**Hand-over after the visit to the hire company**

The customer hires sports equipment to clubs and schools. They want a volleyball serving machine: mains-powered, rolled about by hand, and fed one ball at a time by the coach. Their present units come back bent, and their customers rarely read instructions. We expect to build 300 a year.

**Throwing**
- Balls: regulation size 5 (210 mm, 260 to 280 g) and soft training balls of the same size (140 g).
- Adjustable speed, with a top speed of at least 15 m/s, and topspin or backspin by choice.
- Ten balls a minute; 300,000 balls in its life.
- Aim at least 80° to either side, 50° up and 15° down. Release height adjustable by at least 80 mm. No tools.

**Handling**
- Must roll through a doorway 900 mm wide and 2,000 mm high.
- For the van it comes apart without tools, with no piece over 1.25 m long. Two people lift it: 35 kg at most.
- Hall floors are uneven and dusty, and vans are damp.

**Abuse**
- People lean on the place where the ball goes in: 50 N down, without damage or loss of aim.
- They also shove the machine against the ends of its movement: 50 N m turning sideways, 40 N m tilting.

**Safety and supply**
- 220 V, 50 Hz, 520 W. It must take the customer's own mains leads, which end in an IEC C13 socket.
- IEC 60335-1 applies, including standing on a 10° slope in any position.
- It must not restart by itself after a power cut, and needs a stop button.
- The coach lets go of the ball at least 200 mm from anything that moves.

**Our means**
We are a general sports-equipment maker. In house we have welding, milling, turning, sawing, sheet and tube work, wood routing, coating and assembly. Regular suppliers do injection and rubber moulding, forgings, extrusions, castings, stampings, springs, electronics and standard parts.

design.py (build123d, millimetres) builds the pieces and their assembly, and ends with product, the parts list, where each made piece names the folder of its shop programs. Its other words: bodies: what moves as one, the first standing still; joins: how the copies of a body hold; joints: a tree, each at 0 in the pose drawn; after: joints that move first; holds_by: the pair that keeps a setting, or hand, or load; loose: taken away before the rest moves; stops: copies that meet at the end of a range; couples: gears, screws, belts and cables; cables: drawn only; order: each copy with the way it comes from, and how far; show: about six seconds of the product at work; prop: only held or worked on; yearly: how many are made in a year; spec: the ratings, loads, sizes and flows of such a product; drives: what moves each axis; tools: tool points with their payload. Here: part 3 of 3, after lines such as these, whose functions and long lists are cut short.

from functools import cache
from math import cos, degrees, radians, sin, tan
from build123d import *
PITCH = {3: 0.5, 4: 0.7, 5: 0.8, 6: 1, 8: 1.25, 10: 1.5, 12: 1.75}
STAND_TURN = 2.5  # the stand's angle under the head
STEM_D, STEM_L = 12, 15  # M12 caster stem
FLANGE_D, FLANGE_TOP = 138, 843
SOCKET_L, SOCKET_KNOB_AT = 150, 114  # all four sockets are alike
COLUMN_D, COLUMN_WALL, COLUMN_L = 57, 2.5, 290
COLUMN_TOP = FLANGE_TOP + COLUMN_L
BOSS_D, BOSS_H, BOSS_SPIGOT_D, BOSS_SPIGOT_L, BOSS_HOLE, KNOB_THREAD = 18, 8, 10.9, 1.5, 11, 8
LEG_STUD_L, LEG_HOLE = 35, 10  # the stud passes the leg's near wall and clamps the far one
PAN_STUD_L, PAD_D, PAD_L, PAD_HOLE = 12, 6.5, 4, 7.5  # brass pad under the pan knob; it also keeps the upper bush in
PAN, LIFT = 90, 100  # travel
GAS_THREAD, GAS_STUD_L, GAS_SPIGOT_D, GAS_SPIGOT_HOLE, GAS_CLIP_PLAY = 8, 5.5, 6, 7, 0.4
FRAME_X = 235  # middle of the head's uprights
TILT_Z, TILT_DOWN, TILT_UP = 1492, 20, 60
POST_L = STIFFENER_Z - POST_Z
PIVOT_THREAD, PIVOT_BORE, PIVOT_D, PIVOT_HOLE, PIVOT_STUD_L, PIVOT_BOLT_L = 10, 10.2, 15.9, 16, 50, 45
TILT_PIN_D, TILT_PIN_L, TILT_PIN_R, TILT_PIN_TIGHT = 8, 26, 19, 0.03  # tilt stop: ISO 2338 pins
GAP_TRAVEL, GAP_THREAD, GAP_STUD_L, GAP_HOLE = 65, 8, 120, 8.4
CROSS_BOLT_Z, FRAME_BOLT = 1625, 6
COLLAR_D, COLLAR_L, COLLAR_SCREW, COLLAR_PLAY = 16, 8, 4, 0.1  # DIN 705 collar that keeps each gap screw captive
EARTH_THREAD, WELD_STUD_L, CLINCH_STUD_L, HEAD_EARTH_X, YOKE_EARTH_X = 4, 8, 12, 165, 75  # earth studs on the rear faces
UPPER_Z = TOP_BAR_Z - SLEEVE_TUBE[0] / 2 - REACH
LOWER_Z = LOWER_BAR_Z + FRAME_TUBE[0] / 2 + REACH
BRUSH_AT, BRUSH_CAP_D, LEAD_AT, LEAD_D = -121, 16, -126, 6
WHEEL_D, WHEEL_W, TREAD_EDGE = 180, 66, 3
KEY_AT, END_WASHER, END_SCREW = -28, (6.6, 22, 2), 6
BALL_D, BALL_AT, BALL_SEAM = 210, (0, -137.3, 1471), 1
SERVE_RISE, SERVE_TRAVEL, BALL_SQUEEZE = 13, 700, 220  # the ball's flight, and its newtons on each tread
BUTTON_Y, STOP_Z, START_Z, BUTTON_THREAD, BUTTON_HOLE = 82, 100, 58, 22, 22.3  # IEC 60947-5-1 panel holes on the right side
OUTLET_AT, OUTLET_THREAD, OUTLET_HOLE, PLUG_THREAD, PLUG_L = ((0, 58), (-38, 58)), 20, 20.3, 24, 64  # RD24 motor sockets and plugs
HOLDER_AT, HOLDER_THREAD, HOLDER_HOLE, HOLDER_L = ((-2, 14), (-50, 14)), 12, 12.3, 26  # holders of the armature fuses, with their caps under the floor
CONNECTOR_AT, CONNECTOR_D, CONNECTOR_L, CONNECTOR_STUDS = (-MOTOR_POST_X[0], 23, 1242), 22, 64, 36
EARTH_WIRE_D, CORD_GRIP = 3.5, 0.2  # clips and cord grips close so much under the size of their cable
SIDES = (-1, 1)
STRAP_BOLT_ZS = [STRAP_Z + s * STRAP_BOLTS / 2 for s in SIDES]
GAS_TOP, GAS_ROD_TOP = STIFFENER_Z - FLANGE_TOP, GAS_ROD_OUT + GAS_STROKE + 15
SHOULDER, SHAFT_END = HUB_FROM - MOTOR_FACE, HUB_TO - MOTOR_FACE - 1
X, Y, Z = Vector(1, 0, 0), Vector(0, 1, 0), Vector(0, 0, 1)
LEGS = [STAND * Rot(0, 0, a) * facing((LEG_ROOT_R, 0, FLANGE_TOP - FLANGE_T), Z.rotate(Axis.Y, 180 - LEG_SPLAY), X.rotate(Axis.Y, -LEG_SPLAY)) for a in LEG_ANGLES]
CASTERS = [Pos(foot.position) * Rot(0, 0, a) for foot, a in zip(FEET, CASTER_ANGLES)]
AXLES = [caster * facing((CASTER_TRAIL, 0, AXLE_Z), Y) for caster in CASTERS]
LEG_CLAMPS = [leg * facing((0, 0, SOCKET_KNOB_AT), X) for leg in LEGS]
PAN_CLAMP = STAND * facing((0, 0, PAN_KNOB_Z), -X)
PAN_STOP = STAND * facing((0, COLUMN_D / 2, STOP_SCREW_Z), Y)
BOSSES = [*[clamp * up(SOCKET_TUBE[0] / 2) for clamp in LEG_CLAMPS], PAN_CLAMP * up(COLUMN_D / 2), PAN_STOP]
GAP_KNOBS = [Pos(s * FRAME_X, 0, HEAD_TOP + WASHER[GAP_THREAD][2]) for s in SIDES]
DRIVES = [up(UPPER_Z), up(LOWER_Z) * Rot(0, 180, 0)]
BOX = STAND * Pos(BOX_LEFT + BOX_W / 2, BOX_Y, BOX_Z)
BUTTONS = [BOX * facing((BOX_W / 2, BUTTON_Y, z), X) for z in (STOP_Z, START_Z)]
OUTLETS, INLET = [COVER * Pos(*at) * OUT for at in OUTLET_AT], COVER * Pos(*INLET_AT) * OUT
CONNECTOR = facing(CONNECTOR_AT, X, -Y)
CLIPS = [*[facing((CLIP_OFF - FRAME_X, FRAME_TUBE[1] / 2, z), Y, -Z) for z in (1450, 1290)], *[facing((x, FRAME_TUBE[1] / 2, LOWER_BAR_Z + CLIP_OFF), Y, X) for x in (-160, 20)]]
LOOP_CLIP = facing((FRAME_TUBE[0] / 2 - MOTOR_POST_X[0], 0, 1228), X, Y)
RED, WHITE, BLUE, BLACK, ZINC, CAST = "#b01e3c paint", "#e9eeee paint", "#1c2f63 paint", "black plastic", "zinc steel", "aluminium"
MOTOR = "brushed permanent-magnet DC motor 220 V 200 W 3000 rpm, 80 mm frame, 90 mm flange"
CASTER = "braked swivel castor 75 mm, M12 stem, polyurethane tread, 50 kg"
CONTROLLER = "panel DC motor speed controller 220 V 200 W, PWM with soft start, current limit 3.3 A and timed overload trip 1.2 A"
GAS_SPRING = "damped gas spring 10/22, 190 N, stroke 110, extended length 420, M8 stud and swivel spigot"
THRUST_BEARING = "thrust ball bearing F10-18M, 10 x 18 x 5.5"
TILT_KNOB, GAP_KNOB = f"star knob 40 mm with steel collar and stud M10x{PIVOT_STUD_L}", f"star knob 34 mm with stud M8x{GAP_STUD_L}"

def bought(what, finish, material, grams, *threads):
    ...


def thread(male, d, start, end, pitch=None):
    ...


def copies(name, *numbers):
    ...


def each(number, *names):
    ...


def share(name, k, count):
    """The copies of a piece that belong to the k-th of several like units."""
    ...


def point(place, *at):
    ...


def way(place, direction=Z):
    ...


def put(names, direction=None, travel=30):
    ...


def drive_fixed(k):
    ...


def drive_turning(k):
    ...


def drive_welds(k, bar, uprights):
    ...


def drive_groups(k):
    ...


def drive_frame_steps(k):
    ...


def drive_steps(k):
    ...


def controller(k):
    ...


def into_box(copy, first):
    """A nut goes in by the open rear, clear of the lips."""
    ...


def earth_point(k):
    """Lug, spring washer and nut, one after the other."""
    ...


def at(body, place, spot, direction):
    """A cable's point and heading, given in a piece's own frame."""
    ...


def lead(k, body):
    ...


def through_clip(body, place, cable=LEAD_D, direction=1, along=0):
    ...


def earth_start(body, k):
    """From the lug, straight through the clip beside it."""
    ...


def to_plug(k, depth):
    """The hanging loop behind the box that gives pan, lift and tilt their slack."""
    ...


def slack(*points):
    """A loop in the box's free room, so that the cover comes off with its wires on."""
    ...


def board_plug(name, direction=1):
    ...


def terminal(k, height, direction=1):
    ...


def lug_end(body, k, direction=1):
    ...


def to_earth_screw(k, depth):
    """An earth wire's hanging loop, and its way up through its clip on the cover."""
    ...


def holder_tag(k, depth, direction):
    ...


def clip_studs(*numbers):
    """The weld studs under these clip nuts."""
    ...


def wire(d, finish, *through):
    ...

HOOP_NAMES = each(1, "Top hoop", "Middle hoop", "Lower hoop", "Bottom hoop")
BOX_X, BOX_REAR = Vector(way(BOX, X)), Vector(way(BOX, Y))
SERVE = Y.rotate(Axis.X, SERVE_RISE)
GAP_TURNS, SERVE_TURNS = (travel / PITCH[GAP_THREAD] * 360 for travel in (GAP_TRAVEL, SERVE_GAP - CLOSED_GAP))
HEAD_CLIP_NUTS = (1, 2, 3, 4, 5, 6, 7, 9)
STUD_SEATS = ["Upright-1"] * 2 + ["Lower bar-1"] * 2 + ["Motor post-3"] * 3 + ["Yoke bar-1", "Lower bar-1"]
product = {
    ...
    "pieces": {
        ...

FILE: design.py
        "Motor tie bolt": bought(MOTOR, ZINC, "steel", 13),
        "Motor grommet": bought(MOTOR, "black rubber", "rubber", 1),
        "Motor end cap": bought(MOTOR, BLACK, "PA6", 0.4),
        "Motor earth screw": bought(MOTOR, ZINC, "steel", 0.6),
        "Motor rotor": bought(MOTOR, "steel", "steel", 1300, thread(False, END_SCREW, SHAFT_END, SHAFT_END - 16)),
        "Gas spring tube": bought(GAS_SPRING, "black paint", "steel", 230, thread(True, GAS_THREAD, GAS_TOP, GAS_TOP + GAS_STUD_L)),
        "Gas spring rod": bought(GAS_SPRING, "chrome", "steel", 90),
        "Tilt bearing race": bought(THRUST_BEARING, "steel", "steel", 2),
        "Tilt bearing": bought(THRUST_BEARING, "steel", "steel", 4),
        "Caster stem": bought(CASTER, ZINC, "steel", 90, thread(True, STEM_D, 0, STEM_L)),
        "Caster fork": bought(CASTER, ZINC, "steel", 190),
        "Caster pedal": bought(CASTER, ZINC, "steel", 35),
        "Caster wheel": bought(CASTER, "#93a884 plastic", "TPU", 95),
        "Leg knob": bought("star knob 38 mm with stud M8x35", BLACK, "PA6", 12),
        "Leg stud": bought("star knob 38 mm with stud M8x35", ZINC, "steel", 15, thread(True, KNOB_THREAD, 0, -LEG_STUD_L)),
        "Pan knob": bought("star knob 38 mm with stud M8x12", BLACK, "PA6", 12),
        "Pan stud": bought("star knob 38 mm with stud M8x12", ZINC, "steel", 8, thread(True, KNOB_THREAD, 0, -PAN_STUD_L)),
        "Tilt knob": bought(TILT_KNOB, BLACK, "PA6", 12),
        "Tilt stud": bought(TILT_KNOB, ZINC, "steel", 36, thread(True, PIVOT_THREAD, -PIVOT_STUD_L / 2, -PIVOT_STUD_L)),
        "Gap knob": bought(GAP_KNOB, BLACK, "PA6", 9),
        "Gap screw": bought(GAP_KNOB, ZINC, "steel", 43, thread(True, GAP_THREAD, -20, -GAP_STUD_L)),
        "Controller case": bought(CONTROLLER, "#15161c plastic", "ABS V0", 80),
        "Controller board": bought(CONTROLLER, "green plastic", "FR4", 70),
        "Controller heat sink": bought(CONTROLLER, "aluminium", "aluminium", 45),
        "Controller dial": bought(CONTROLLER, BLACK, "ABS", 4),
        "Controller dial cap": bought(CONTROLLER, "aluminium", "aluminium", 0.2),
        "Stop button": bought("latching emergency stop switch 22 mm, normally closed, 250 V 10 A", "red plastic", "PA6 V0", 45, thread(True, BUTTON_THREAD, 0, -14, 1.5)),
        "Start button": bought("push button switch 22 mm, normally open, 250 V 10 A", "green plastic", "PA6 V0", 30, thread(True, BUTTON_THREAD, 0, -14, 1.5)),
        "Button nut": bought("panel nut M22x1.5", BLACK, "PA6", 2, thread(False, BUTTON_THREAD, 0, 5, 1.5)),
        "Inlet": bought("IEC C14 mains inlet with fuse T6.3 A and two-pole switch, 250 V 10 A", BLACK, "PA6 V0", 35),
        "Motor socket": bought("RD24 keyed panel socket, insulated, 3 female poles and leading earth, 400 V 16 A", BLACK, "PA6 V0", 16,
                               thread(True, OUTLET_THREAD, 0, -10, 1.5), thread(True, PLUG_THREAD, 5, 16, 3)),
        "Socket nut": bought("panel nut M20x1.5", BLACK, "PA6", 2, thread(False, OUTLET_THREAD, 0, 5, 1.5)),
        "Motor plug": bought("RD24 keyed cable plug, insulated, 3 poles and leading earth, screwed cord grip, 400 V 16 A", BLACK, "PA6 V0", 30, thread(False, PLUG_THREAD, 7, 16, 3)),
        "Fuse holder": bought("shock-safe panel fuse holder with ceramic fuse 5x20 T1.25 A, 300 V DC", BLACK, "PA6 V0", 6, thread(True, HOLDER_THREAD, 0, -10, 1)),
        "Holder nut": bought("panel nut M12x1", BLACK, "PA6", 0.6, thread(False, HOLDER_THREAD, 0, 4, 1)),
        "Lead connector": bought("keyed in-line connector, 2 poles and leading earth, screwed cord grips, 400 V 16 A, with mounting foot", "#8d8a80 plastic", "PA6 V0", 30),
        "Cable clip": bought("cushioned steel P-clip for 6 mm cable, M4", "black rubber", "steel", 4),
        "Earth clip": bought("cushioned steel P-clip for 3.5 mm cable, M4", "black rubber", "steel", 3),
        "Earth lug": bought("crimp ring terminal M4", "tin", "copper", 1),
        "Tube plug": bought("ribbed tube plug 30 x 20", BLACK, "LDPE", 3),
        "Gap collar": bought("shaft collar DIN 705 A 8", ZINC, "steel", 9, {**thread(False, COLLAR_SCREW, 0, 0), "from": [0, GAP_THREAD / 2, 0], "to": [0, COLLAR_D / 2, 0]}),
        "Key": bought("parallel key DIN 6885 A 5x5x32", "steel", "steel C45", 6),
        "Bush pin": bought("spring pin ISO 8752 4x8", "blackened steel", "spring steel", 0.5),
        "Tilt pin": {"bought": f"ISO2338 {TILT_PIN_D}x{TILT_PIN_L}", "finish": "steel"},
        "Pivot bolt": bought(f"self-locking button head screw ISO 7380 M10x{PIVOT_BOLT_L} with nylon patch DIN 267-28", ZINC, "steel", 30,
                             thread(True, PIVOT_THREAD, -PIVOT_BOLT_L / 3, -PIVOT_BOLT_L)),
        "Pivot spring washer": bought("disc spring washer DIN 2093 B 20, 0.5 kN", "blackened steel", "spring steel", 1.5),
        "Weld stud": bought("weld stud ISO 13918 PT M4x8", "steel", "mild steel S235", 0.9, thread(True, EARTH_THREAD, 0.5, WELD_STUD_L)),
        "Strap washer": bought("large washer ISO 7093 M6", ZINC, "steel", 2.8),
        "End washer": bought("large washer DIN 440 M6", ZINC, "steel", 5),
        **{name: {"bought": size, "finish": ZINC} for size, names in {
            "ISO4762 M6x25": ["Motor screw"], "ISO4762 M6x16": ["End screw"], "ISO4762 M8x20": ["Stop screw"],
            "ISO7380 M6x35": ["Cross bolt", "Strap bolt"], "ISO7380 M6x50": ["Upper guard bolt"], "ISO7380 M6x45": ["Lower guard bolt"],
            "ISO7380 M5x8": ["Hanger screw"], "ISO7380 M5x12": ["Fin screw"],
            "ISO7045 M4x8": ["Box screw"], "ISO7045 M4x6": ["Earth screw"], "ISO7045 M3x6": ["Inlet screw"], "ISO7045 M3x8": ["Board screw"],
            "ISO4026 M4x5": ["Collar screw"], "ISO4026 M5x6": ["Hub set screw"],
            "ISO7040 M6": ["Cross nut", "Guard nut", "Strap nut", "Motor nut"], "ISO4032 M4": ["Earth nut"], "ISO10511 M4": ["Clip nut"], "DIN6799 5": ["Gas spring clip"],
            "ISO7089 M10": ["Tilt washer"], "ISO7089 M8": ["Gap washer"], "DIN137 M4": ["Earth washer"],
            "CLINCH M5": ["Hanger nut"], "CLINCH M4": ["Box nut"], "CLINCH M3": ["Inlet nut"], "STANDOFF M3x10": ["Standoff"], "STUD M4x12": ["Earth stud", "Clip stud"],
        }.items() for name in names},
        "Ball": {**bought("volleyball size 5", "#3d5cab rubber", "rubber", 270), "prop": True},
    },
    "bodies": {
        "stand": ["Column-1"],
        "swivel": each(1, "Gas spring rod", "Gas spring clip"),
        "yoke": [*each(1, "Post", "Gas spring tube", "Lower bush", "Bush pin", "Stiffener", "Yoke bar", "Tilt bearing race", "Weld stud", "Earth clip"), *clip_studs(8), "Clip nut-8",
                 *each(3, "Earth lug", "Earth washer", "Earth nut"), *[copy for k in (1, 2) for copy in each(k, "Yoke arm", "Tube plug", "Pivot sleeve", "Tilt pin")]],
        "head": [*each(1, "Lower bar", "Tilt knob", "Tilt stud", "Tilt bearing", "Tilt washer", "Pivot bolt", "Pivot spring washer", "Lead connector"),
                 *HOOP_NAMES, *drive_fixed(2), *each(2, "Weld stud", "Earth clip"), *each(4, "Earth lug", "Earth washer", "Earth nut"), *share("Cable clip", 1, 5),
                 *clip_studs(*HEAD_CLIP_NUTS), *copies("Clip nut", *HEAD_CLIP_NUTS),
                 *[copy for k in (1, 2, 3, 4) for copy in each(k, "Strap bolt", "Strap washer", "Strap nut")],
                 *[copy for k in (1, 2) for copy in each(k, "Upright", "Nut plug", "Pivot boss", "Tilt plate", "Friction washer", "Strap", "Rib")]],
        "upper frame": ["Top bar-1", *drive_fixed(1), *[copy for k in (1, 2) for copy in each(k, "Sleeve", "Gap washer", "Clamp tube", "Cross bolt", "Cross nut")]],
        "left gap knob": each(1, "Gap screw", "Gap knob", "Gap collar", "Collar screw"),
        "right gap knob": each(2, "Gap screw", "Gap knob", "Gap collar", "Collar screw"),
        "upper wheel": drive_turning(1),
        "lower wheel": drive_turning(2),
        "ball": ["Ball-1"],
        **{f"caster fork {k}": each(k, "Caster fork", "Caster pedal") for k in (1, 2, 3, 4)},
        **{f"caster wheel {k}": each(k, "Caster wheel") for k in (1, 2, 3, 4)},
    },
    # Welds are MIG and the studs stud-welded, in jigs before coating; beads on sliding and friction faces are dressed flush.
    # The upper frame is welded on its own lower frame, with 0.5 shims round the uprights, and the two stay a pair.
    # Caster stems, stop screw, gas spring, collar screws and all screws of the wheels are set with thread lock, which is no join here
    "joins": [
        *[[copy, "Flange-1", "weld"] for copy in ("Column-1", *copies("Socket", 1, 2, 3, 4))],
        *[[copy, "Column-1", "weld"] for copy in ("Fin-1", "Knob boss-5", "Knob boss-6")],
        *[[*each(k, *pair), "weld"] for k in (1, 2, 3, 4) for pair in (("Knob boss", "Socket"), ("Foot plate", "Leg"))],
        ["Weld stud-1", "Yoke bar-1", "weld"], ["Weld stud-2", "Lower bar-1", "weld"],
        *[[*clip_studs(k), seat, "weld"] for k, seat in enumerate(STUD_SEATS, 1)],
        ["Bush pin-1", "Post-1", "press"], ["Post-1", "Stiffener-1", "weld"], ["Stiffener-1", "Yoke bar-1", "weld"],
        *[[*each(k, "Friction washer", "Tilt plate"), "glue"] for k in (1, 2)],
        *[[arm, "Yoke bar-1", "weld"] for arm in copies("Yoke arm", 1, 2)],
        *[[*each(k, *pair), "weld"] for k in (1, 2) for pair in (("Pivot sleeve", "Yoke arm"), ("Nut plug", "Upright"), ("Pivot boss", "Upright"), ("Tilt plate", "Upright"))],
        *[[*each(k, name, "Yoke arm"), "press"] for k in (1, 2) for name in ("Tube plug", "Tilt pin")],
        *drive_welds(1, "Top bar-1", copies("Sleeve", 1, 2)), *drive_welds(2, "Lower bar-1", copies("Upright", 1, 2)),
        *[[hoop, other, "weld"] for hoop in HOOP_NAMES for other in (*copies("Strap", 1, 2), *copies("Rib", 1, 2))],
        *[[copy, "Box-1", "press"] for copy in (*share("Box nut", 1, 8), *share("Hanger nut", 1, 4), "Earth stud-2")],
        *[[nut, "Hanger-2", "press"] for nut in copies("Hanger nut", 5, 6)],
        *[[copy, "Cover-1", "press"] for copy in ("Box nut-9", "Earth stud-1", *copies("Clip stud", 1, 2), *copies("Inlet nut", 1, 2), *share("Standoff", 1, 4))],
        # Each dial turns with its potentiometer's shaft, which is drawn as part of the case
        *[[*each(k, "Controller " + a, "Controller " + b), how] for k in (1, 2)
          for a, b, how in (("heat sink", "board", "solder"), ("dial", "case", "press"), ("dial cap", "dial", "glue"))],
    ],
    "joints": [
        # The gas spring pushes with 209 N lowered and 190 N raised, and its seal drags with 25 N: yoke and head (198 N) stay at any height with the knob slack.
        # The pan knob then clamps pan and lift at once, with some 18 N m and 750 N.
        {"name": "pan", "type": "hinge", "on": "stand", "moves": "swivel", "at": [0, 0, FLANGE_TOP], "axis": [0, 0, 1], "range": [STAND_TURN - PAN, STAND_TURN + PAN],
         "holds_by": ["Clamp pad-1", "Post-1"]},
        {"name": "lift", "type": "slide", "on": "swivel", "moves": "yoke", "at": [0, 0, COLUMN_TOP], "axis": [0, 0, 1], "range": [0, LIFT], "holds_by": ["Clamp pad-1", "Post-1"]},
        # The linings rub at 35 mm radius with a friction of 0.35. The disc spring (500 N, under a self-locking screw) drags with 5.8 N m, against 4.5 of unbalance at most.
        # On its thrust bearing the knob turns with the head and can't unwind; at 2.1 N m it clamps with 2100 N and adds 24 N m, which makes 30.
        {"name": "tilt", "type": "hinge", "on": "yoke", "moves": "head", "at": [0, 0, TILT_Z], "axis": [1, 0, 0], "range": [-TILT_DOWN, TILT_UP],
         "holds_by": ["Friction washer-1", "Yoke arm-1"]},
        # The gap runs from 129, closed, to 194. Each upright has 0.5 of play all round, so that one knob may lead the other by two turns; the index holes bring them level.
        # The cross bolts are slackened to set it; tightened, they spring the uprights out against the sleeves' outer walls.
        {"name": "gap", "type": "slide", "on": "head", "moves": "upper frame", "at": [0, 0, CROSS_BOLT_Z], "axis": [0, 0, 1], "range": [0, GAP_TRAVEL],
         "holds_by": ["Clamp tube-1", "Upright-1"]},
        {"name": "left gap knob", "type": "hinge", "on": "upper frame", "moves": "left gap knob", "at": point(GAP_KNOBS[0]), "axis": [0, 0, 1], "range": [0, GAP_TURNS]},
        {"name": "right gap knob", "type": "hinge", "on": "upper frame", "moves": "right gap knob", "at": point(GAP_KNOBS[1]), "axis": [0, 0, 1]},
        {"name": "upper wheel", "type": "hinge", "on": "upper frame", "moves": "upper wheel", "at": [0, 0, UPPER_Z], "axis": [1, 0, 0]},
        {"name": "lower wheel", "type": "hinge", "on": "head", "moves": "lower wheel", "at": [0, 0, LOWER_Z], "axis": [-1, 0, 0]},
        # The treads throw a size 5 ball at 17 to 21 m/s at the marked gaps, 160 to 190; closer ones are for soft, light balls. Its flight is a straight slide
        {"name": "serve", "type": "slide", "on": "head", "moves": "ball", "at": list(BALL_AT), "axis": list(SERVE), "range": [0, SERVE_TRAVEL], "loose": True,
         "after": {"left gap knob": SERVE_TURNS}},
        # Raised, in any aim and with the casters swung inward, it stands to about 11 degrees without a hood. The casters are braked trailing outward.
        *[{"name": f"caster swivel {k}", "type": "hinge", "on": "stand", "moves": f"caster fork {k}", "at": point(place), "axis": [0, 0, 1]}
          for k, place in enumerate(CASTERS, 1)],
        *[{"name": f"caster wheel {k}", "type": "hinge", "on": f"caster fork {k}", "moves": f"caster wheel {k}", "at": point(place), "axis": way(place)}
          for k, place in enumerate(AXLES, 1)],
    ],

    # Nothing links the two gap screws: the hands turn both knobs alike. The right one is listed as a follower
    "couples": [
        {"follows": "gap", "drive": "left gap knob", "ratio": PITCH[GAP_THREAD] / 360, "between": ["Nut plug-1", "Gap screw-1"]},
        {"follows": "right gap knob", "drive": "gap", "ratio": 360 / PITCH[GAP_THREAD], "between": ["Gap screw-2", "Nut plug-2"]},
    ],
    "stops": [
        *[{"joint": "pan", "at": STAND_TURN + s * PAN, "between": ["Post-1", "Stop screw-1"]} for s in SIDES],
        {"joint": "lift", "at": 0, "between": ["Lower bush-1", "Flange-1"]},
        {"joint": "lift", "at": LIFT, "between": ["Post-1", "Stop screw-1"]},
        *[{"joint": "tilt", "at": end, "between": ["Tilt plate-1", "Tilt pin-1"]} for end in (-TILT_DOWN, TILT_UP)],
        *[{"joint": "gap", "at": end, "between": ["Cross bolt-1", "Upright-1"]} for end in (0, GAP_TRAVEL)],
    ],
    # Direct drive: 200 W at 3000 rpm is 0.64 N m and a rim speed of 28 m/s.
    "drives": [{"joint": joint, "by": each(k, "Motor barrel", "Motor rotor"), "rated": 0.64, "peak": 1.9, "speed": 18000, "brake": False}
               for k, joint in enumerate(("upper wheel", "lower wheel"), 1)],
    "tools": [{"on": "Bottom hoop-1", "at": list(BALL_AT), "payload_kg": 0.28}],
    # Mains rail: 220 V 50 Hz, 2.4 A running, from the fused and switched inlet to J1 of the relay board.
    # Stop circuit: the stop button (J2) breaks the live to both drives and drops relay K1; the start button (J3) pulls K1 in, which then holds itself.
    # Motor rails: each controller takes 220 V through its own T4 A fuse (J4, J5) and gives 0 to 220 V DC, 1.1 A rated and 3.3 A peak, at which it limits.
    # Overload: it trips at over 1.2 A, after 5 s at a stall (0.9 kJ in the winding). Behind that, a T1.25 A fuse in each armature's plus lead (holders 1, 2) opens within a minute.
    # Upper motor: upper controller, socket 1, 3 x 0.75 mm2 lead by the in-line connector and the frame's rear. Lower motor: lower controller, socket 2, the same lead.
    # Earth: from the inlet to the cover's stud, on to the box's own stud and by the leads' third cores to both motors; from the cover's screw to the studs
    # of yoke and head (this wire in a black sleeve). The hangers' bare seats bond the stand. There are no brakes, encoders, sensors or fans.
    # Each earth wire has a lug of its own, and one is drawn for each stack; a pair of cores in the box is drawn as one cable
    "cables": [
        wire(LEAD_D, "black rubber", *lead(1, "upper frame"), ["upper frame", [-163, -45, 1572], [0, 0.2, -1]], ["head", [-188, 8, 1548], [-0.6, 1, -0.1]],
             ["head", [-200, 66, 1520], [0, 0, -1]], ["head", [-224, 24, 1482], [-0.5, -0.7, -1]], through_clip("head", CLIPS[0]),
             ["head", [-FRAME_X + 10, 28, STRAP_BOLT_ZS[0]], [0, 0, -1]], *[through_clip("head", place) for place in CLIPS[1:]],
             ["head", [85, 21, 1230], [1, 0, 0.6]], at("head", CONNECTOR, (0, 0, -CONNECTOR_L / 2), Z), at("head", CONNECTOR, (0, 0, -20), Z)),
        wire(LEAD_D, "black rubber", at("head", CONNECTOR, (0, 0, 20), Z), at("head", CONNECTOR, (0, 0, CONNECTOR_L / 2), Z), ["head", [222, 48, 1236], [0.4, 1, -0.6]],
             ["head", [252, 78, 1174], [0.3, 0.3, -1]], ["stand", [250, 96, 1095], [-0.1, 0.4, -1]], *to_plug(1, 215)),
        wire(LEAD_D, "black rubber", *lead(2, "head"), ["head", [178, -54, 1266], [0, 0, -1]], ["head", [177.3, -20, 1229], [0, 1, -0.1]],
             through_clip("head", LOOP_CLIP), ["head", [186, 44, 1218], [0.5, 1, -0.6]], ["head", [222, 72, 1170], [0.5, 0.3, -1]],
             ["stand", [234, 88, 1095], [0, 0.4, -1]], *to_plug(2, 220)),
        wire(EARTH_WIRE_D, "green plastic", *earth_start("yoke", 1), ["yoke", [18, 42, 1156], [0, 1, -1]],
             ["stand", [40, 85, 1060], [0.4, 0.2, -1]], ["stand", [110, 125, 940], [0.5, 0, -1]], *to_earth_screw(3, 165)),
        wire(EARTH_WIRE_D, "black rubber", *earth_start("head", 2), ["head", [108, 38, 1196], [0, 1, -0.5]],
             ["head", [114, 68, 1135], [0.2, 0.5, -1]], ["stand", [190, 135, 960], [0.1, 0, -1]], *to_earth_screw(4, 215)),
        wire(4, "brown plastic", at("stand", INLET, (12, 0, -24), -Z), board_plug("J1", -1)),
        wire(2.5, "green plastic", at("stand", INLET, (-15, 0, -24), -Z), *slack(((8, 90, -84), X)), lug_end("stand", 1, -1)),
        wire(2.5, "green plastic", lug_end("stand", 1), *slack(((12, 60, -95), -Y), ((38, 16, -85), X)), lug_end("stand", 2, -1)),
        wire(4, "red plastic", board_plug("J2"), *slack(((50, 50, 28), -Y), ((30, 18, 50), -X), ((6, 50, 80), Y)), at("stand", BUTTONS[0], (0, 0, -42), Z)),
        wire(4, "red plastic", board_plug("J3"), *slack(((42, 48, -8), -Y), ((24, 12, 14), -X), ((4, 52, 48), Y)), at("stand", BUTTONS[1], (0, 0, -42), Z)),
        wire(4, "brown plastic", board_plug("J4"), *slack(((-44, 45, 18), -Y), ((-16, 18, 18), X), ((14, 48, 34), Y)), terminal(1, -18, -1)),
        wire(4, "brown plastic", board_plug("J5"), *slack(((-44, 45, 0), -Y), ((-14, 18, -4), X), ((16, 44, -55), Y - Z), ((-4, 75, -73), -X)), terminal(2, -18, -1)),
        wire(4, "blue plastic", terminal(1, 18), *slack(((-6, 74, 91), X), ((8, 48, 102), -Y), ((26, 16, 100), X), ((44, 42, 82), Y), ((12, 78, 74), Y - X)), at("stand", OUTLETS[0], (0, 0, -16), Z)),
        wire(4, "blue plastic", terminal(2, 18), *slack(((-6, 74, -37), X), ((8, 50, -34), -Y), ((32, 20, -30), X), ((56, 48, -20), Y), ((5, 84, 24), Z - X)), at("stand", OUTLETS[1], (0, 0, -16), Z)),
        wire(2.5, "red plastic", terminal(1, 6), *slack(((16, 62, 58), -Z), ((20, 60, -80), -Z)), holder_tag(1, 14, -1)),
        wire(2.5, "red plastic", terminal(2, 6), *slack(((2, 68, -72), -Z), ((-24, 58, -110), -X)), holder_tag(2, 14, -1)),
        wire(2.5, "red plastic", holder_tag(1, 23, 1), *slack(((30, 40, -96), X), ((28, 84, -40), Z), ((22, 84, 36), Z)), at("stand", OUTLETS[0], (0, 4, -16), Z)),
        wire(2.5, "red plastic", holder_tag(2, 23, 1), *slack(((-58, 58, -104), Y), ((-60, 86, -60), Z), ((-56, 86, 30), Z)), at("stand", OUTLETS[1], (0, 4, -16), Z)),
        wire(2.5, "green plastic", lug_end("stand", 1), at("stand", BOX, (56, 88, -20), Z), at("stand", BOX, (20, 100, 44), -X), at("stand", OUTLETS[0], (0, -4, -16), Z)),
        wire(2.5, "green plastic", lug_end("stand", 1), at("stand", BOX, (0, 86, -40), Z), at("stand", BOX, (-10, 92, 30), Z), at("stand", OUTLETS[1], (0, -4, -16), Z)),
    ],
    "order": [
        put("Flange-1"), put("Column-1", Z), put("Fin-1", BOX_X),
        *[put(f"Socket-{k}", -Z) for k in (1, 2, 3, 4)],
        *[put(f"Knob boss-{k}", way(place)) for k, place in enumerate(BOSSES, 1)],
        *[step for k in (1, 2, 3, 4) for step in (
            {"group": f"leg {k}", "steps": [put(f"Leg-{k}"), put(f"Foot plate-{k}", -Z), put(each(k, "Caster stem", "Caster fork", "Caster pedal", "Caster wheel"), -Z)]},
            put(f"@leg {k}", way(LEGS[k - 1]), SOCKET_L + 20), put(each(k, "Leg knob", "Leg stud"), way(LEG_CLAMPS[k - 1]), LEG_STUD_L))],
        {"group": "yoke", "steps": [
            put("Yoke bar-1"), put(copies("Yoke arm", 1, 2), Z), *[put(f"Pivot sleeve-{k}", s * X) for k, s in enumerate(SIDES, 1)], put("Stiffener-1", -Z),
            put("Post-1", -Z), put(["Weld stud-1", *clip_studs(8)], Y), put(copies("Tube plug", 1, 2), Z), put("Upper bush-1", -Z, POST_L), put("Lower bush-1", -Z),
            put("Bush pin-1", -Y), put(each(1, "Gas spring tube", "Gas spring rod"), -Z, GAS_TOP + 20), *earth_point(3), put("Earth clip-1", Y), put("Clip nut-8", Y)]},
        put("@yoke", Z, COLUMN_L + 30), put("Gas spring clip-1", -X, 12), put("Stop screw-1", way(PAN_STOP)), put("Clamp pad-1", way(PAN_CLAMP)),
        put(each(1, "Pan knob", "Pan stud"), way(PAN_CLAMP)),
        *drive_groups(1), *drive_groups(2),
        {"group": "upper frame", "steps": [
            put("Top bar-1"), put(copies("Sleeve", 1, 2), -Z), *drive_frame_steps(1), *drive_steps(1), put(copies("Gap washer", 1, 2), Z),
            *[put(each(k, "Gap knob", "Gap screw"), Z, GAP_STUD_L + 10) for k in (1, 2)], put(copies("Gap collar", 1, 2), -Z, 210), put(copies("Collar screw", 1, 2), Y)]},
        {"group": "basket", "steps": [put("Bottom hoop-1"), put(copies("Strap", 1, 2), Y),
                                      *[put(hoop, -Y, 60) for hoop in HOOP_NAMES[2::-1]], put(copies("Rib", 1, 2), (0, 0.6, 0.8), 60)]},
        {"group": "head", "steps": [
            put("Lower bar-1"), put(copies("Upright", 1, 2), Z), put(copies("Nut plug", 1, 2), Z), put(["Weld stud-2", *clip_studs(1, 2, 3, 4, 9)], Y),
            *[put(copy, s * X) for k, s in enumerate(SIDES, 1) for copy in each(k, "Pivot boss", "Tilt plate")], *drive_frame_steps(2),
            put(clip_studs(5), X, 10), put(clip_studs(6, 7), Y), *drive_steps(2),
            put("@upper frame", Z, 200),
            *[step for k, s in enumerate(SIDES, 1) for step in (
                {"put": [f"Clamp tube-{k}"], "path": [[-s * 26, 0, 0], [0, 150, 0]]}, put(f"Cross bolt-{k}", s * X, 45), put(f"Cross nut-{k}", -s * X, 15))],
            put("@basket", -Y, 120), put(share("Strap bolt", 1, 4), -Y, 45), put(share("Strap washer", 1, 4), Y), put(share("Strap nut", 1, 4), Y),
            *earth_point(4), put([*share("Cable clip", 1, 4), "Earth clip-2", "Lead connector-1"], Y), put(copies("Clip nut", 1, 2, 3, 4, 6, 7, 9), Y),
            put("Cable clip-5", X, 10), put("Clip nut-5", X, 10), *[put(f"Friction washer-{k}", s * X) for k, s in enumerate(SIDES, 1)]]},
        # The head rests on two packing blocks on the yoke bar, which bring its bosses in line with the sleeves.
        put("@head", -Y, 150),
        *[put(copy, X, 60) for copy in ("Tilt washer-1", "Pivot spring washer-1", "Pivot bolt-1", "Tilt pin-2")],
        *[put(names, -X, 60) for names in ("Tilt pin-1", each(1, "Tilt bearing race", "Tilt bearing"), each(1, "Tilt knob", "Tilt stud"))],
        {"group": "cover", "steps": [
            put("Cover-1"), put(["Box nut-9", *copies("Inlet nut", 1, 2), *copies("Clip stud", 1, 2)], -BOX_REAR), put(["Earth stud-1", *share("Standoff", 1, 4)], BOX_REAR),
            put("Inlet-1", BOX_REAR, 40), put(copies("Inlet screw", 1, 2), BOX_REAR), put(copies("Motor socket", 1, 2), BOX_REAR), put(copies("Socket nut", 1, 2), -BOX_REAR),
            *earth_point(1), put("Relay board-1", -BOX_REAR), put(share("Board screw", 1, 4), -BOX_REAR)]},
        {"group": "rear hanger", "steps": [put("Hanger-2"), put(copies("Hanger nut", 5, 6), BOX_REAR)]},
        {"group": "box", "steps": [
            put("Box-1"), *[into_box(copy, BOX_REAR * 10) for copy in share("Box nut", 1, 4)], *[into_box(copy, BOX_REAR * -10) for copy in share("Box nut", 2, 4)],
            *[into_box(copy, BOX_X * 20) for copy in share("Hanger nut", 1, 4)], put("Earth stud-2", BOX_X),
            *[into_box(copy, BOX_X * -25) for copy in each(2, "Earth lug", "Earth washer", "Earth nut")],
            put("Hanger-1", -BOX_X), put("@rear hanger", -BOX_X), put(share("Hanger screw", 1, 4), -BOX_X), put(each(1, "Stop button", "Start button"), BOX_X, 50),
            *[into_box(copy, BOX_X * -50) for copy in copies("Button nut", 1, 2)],
            put(copies("Fuse holder", 1, 2), -Z), *[into_box(copy, Z * 35) for copy in copies("Holder nut", 1, 2)],
            *[put(controller(k), -BOX_REAR, 90) for k in (1, 2)], put(share("Box screw", 1, 4), -BOX_REAR), put("@cover", BOX_REAR, 50),
            put(share("Box screw", 2, 4), BOX_REAR)]},
        put("@box", BOX_X, 60), put(copies("Fin screw", 1, 2), -BOX_REAR),
        put([*copies("Motor plug", 1, 2), "Earth lug-5", *copies("Earth clip", 3, 4)], BOX_REAR), put(["Earth washer-5", *copies("Clip nut", 10, 11)], BOX_REAR),
        put("Earth screw-1", BOX_REAR),
        {"put": ["Ball-1"], "path": [[0, -78, 58], [0, 0, 300]]},
    ],
    "show": [
        {"move": {"left gap knob": SERVE_TURNS}, "seconds": 1},
        {"move": {"pan": 50, "tilt": -10, "upper wheel": 180, "lower wheel": 180}, "seconds": 1.2},
        {"move": {"pan": -45, "lift": 60, "tilt": 30, "upper wheel": 900, "lower wheel": 900}, "seconds": 1.8},
        {"move": {"upper wheel": 1980, "lower wheel": 1980}, "seconds": 1, "steady": True},
        {"move": {"upper wheel": 3060, "lower wheel": 3060, "serve": SERVE_TRAVEL}, "seconds": 1, "steady": True},
    ],
    "spec": {"grams": 30500, "volts": 220, "watts": 520, "loads": [
        *[{"on": f"Tread-{k}", "newtons": BALL_SQUEEZE, "way": way(drive), "at": point(drive, 0, 0, -WHEEL_D / 2)} for k, drive in enumerate(DRIVES, 1)],
        {"joint": "pan", "newton_metres": 50}, {"joint": "tilt", "newton_metres": 40},  # hands against the stops
        {"on": "Top hoop-1", "newtons": 50, "way": [0, 0, -1], "at": [0, -350, 1583]}]},
}
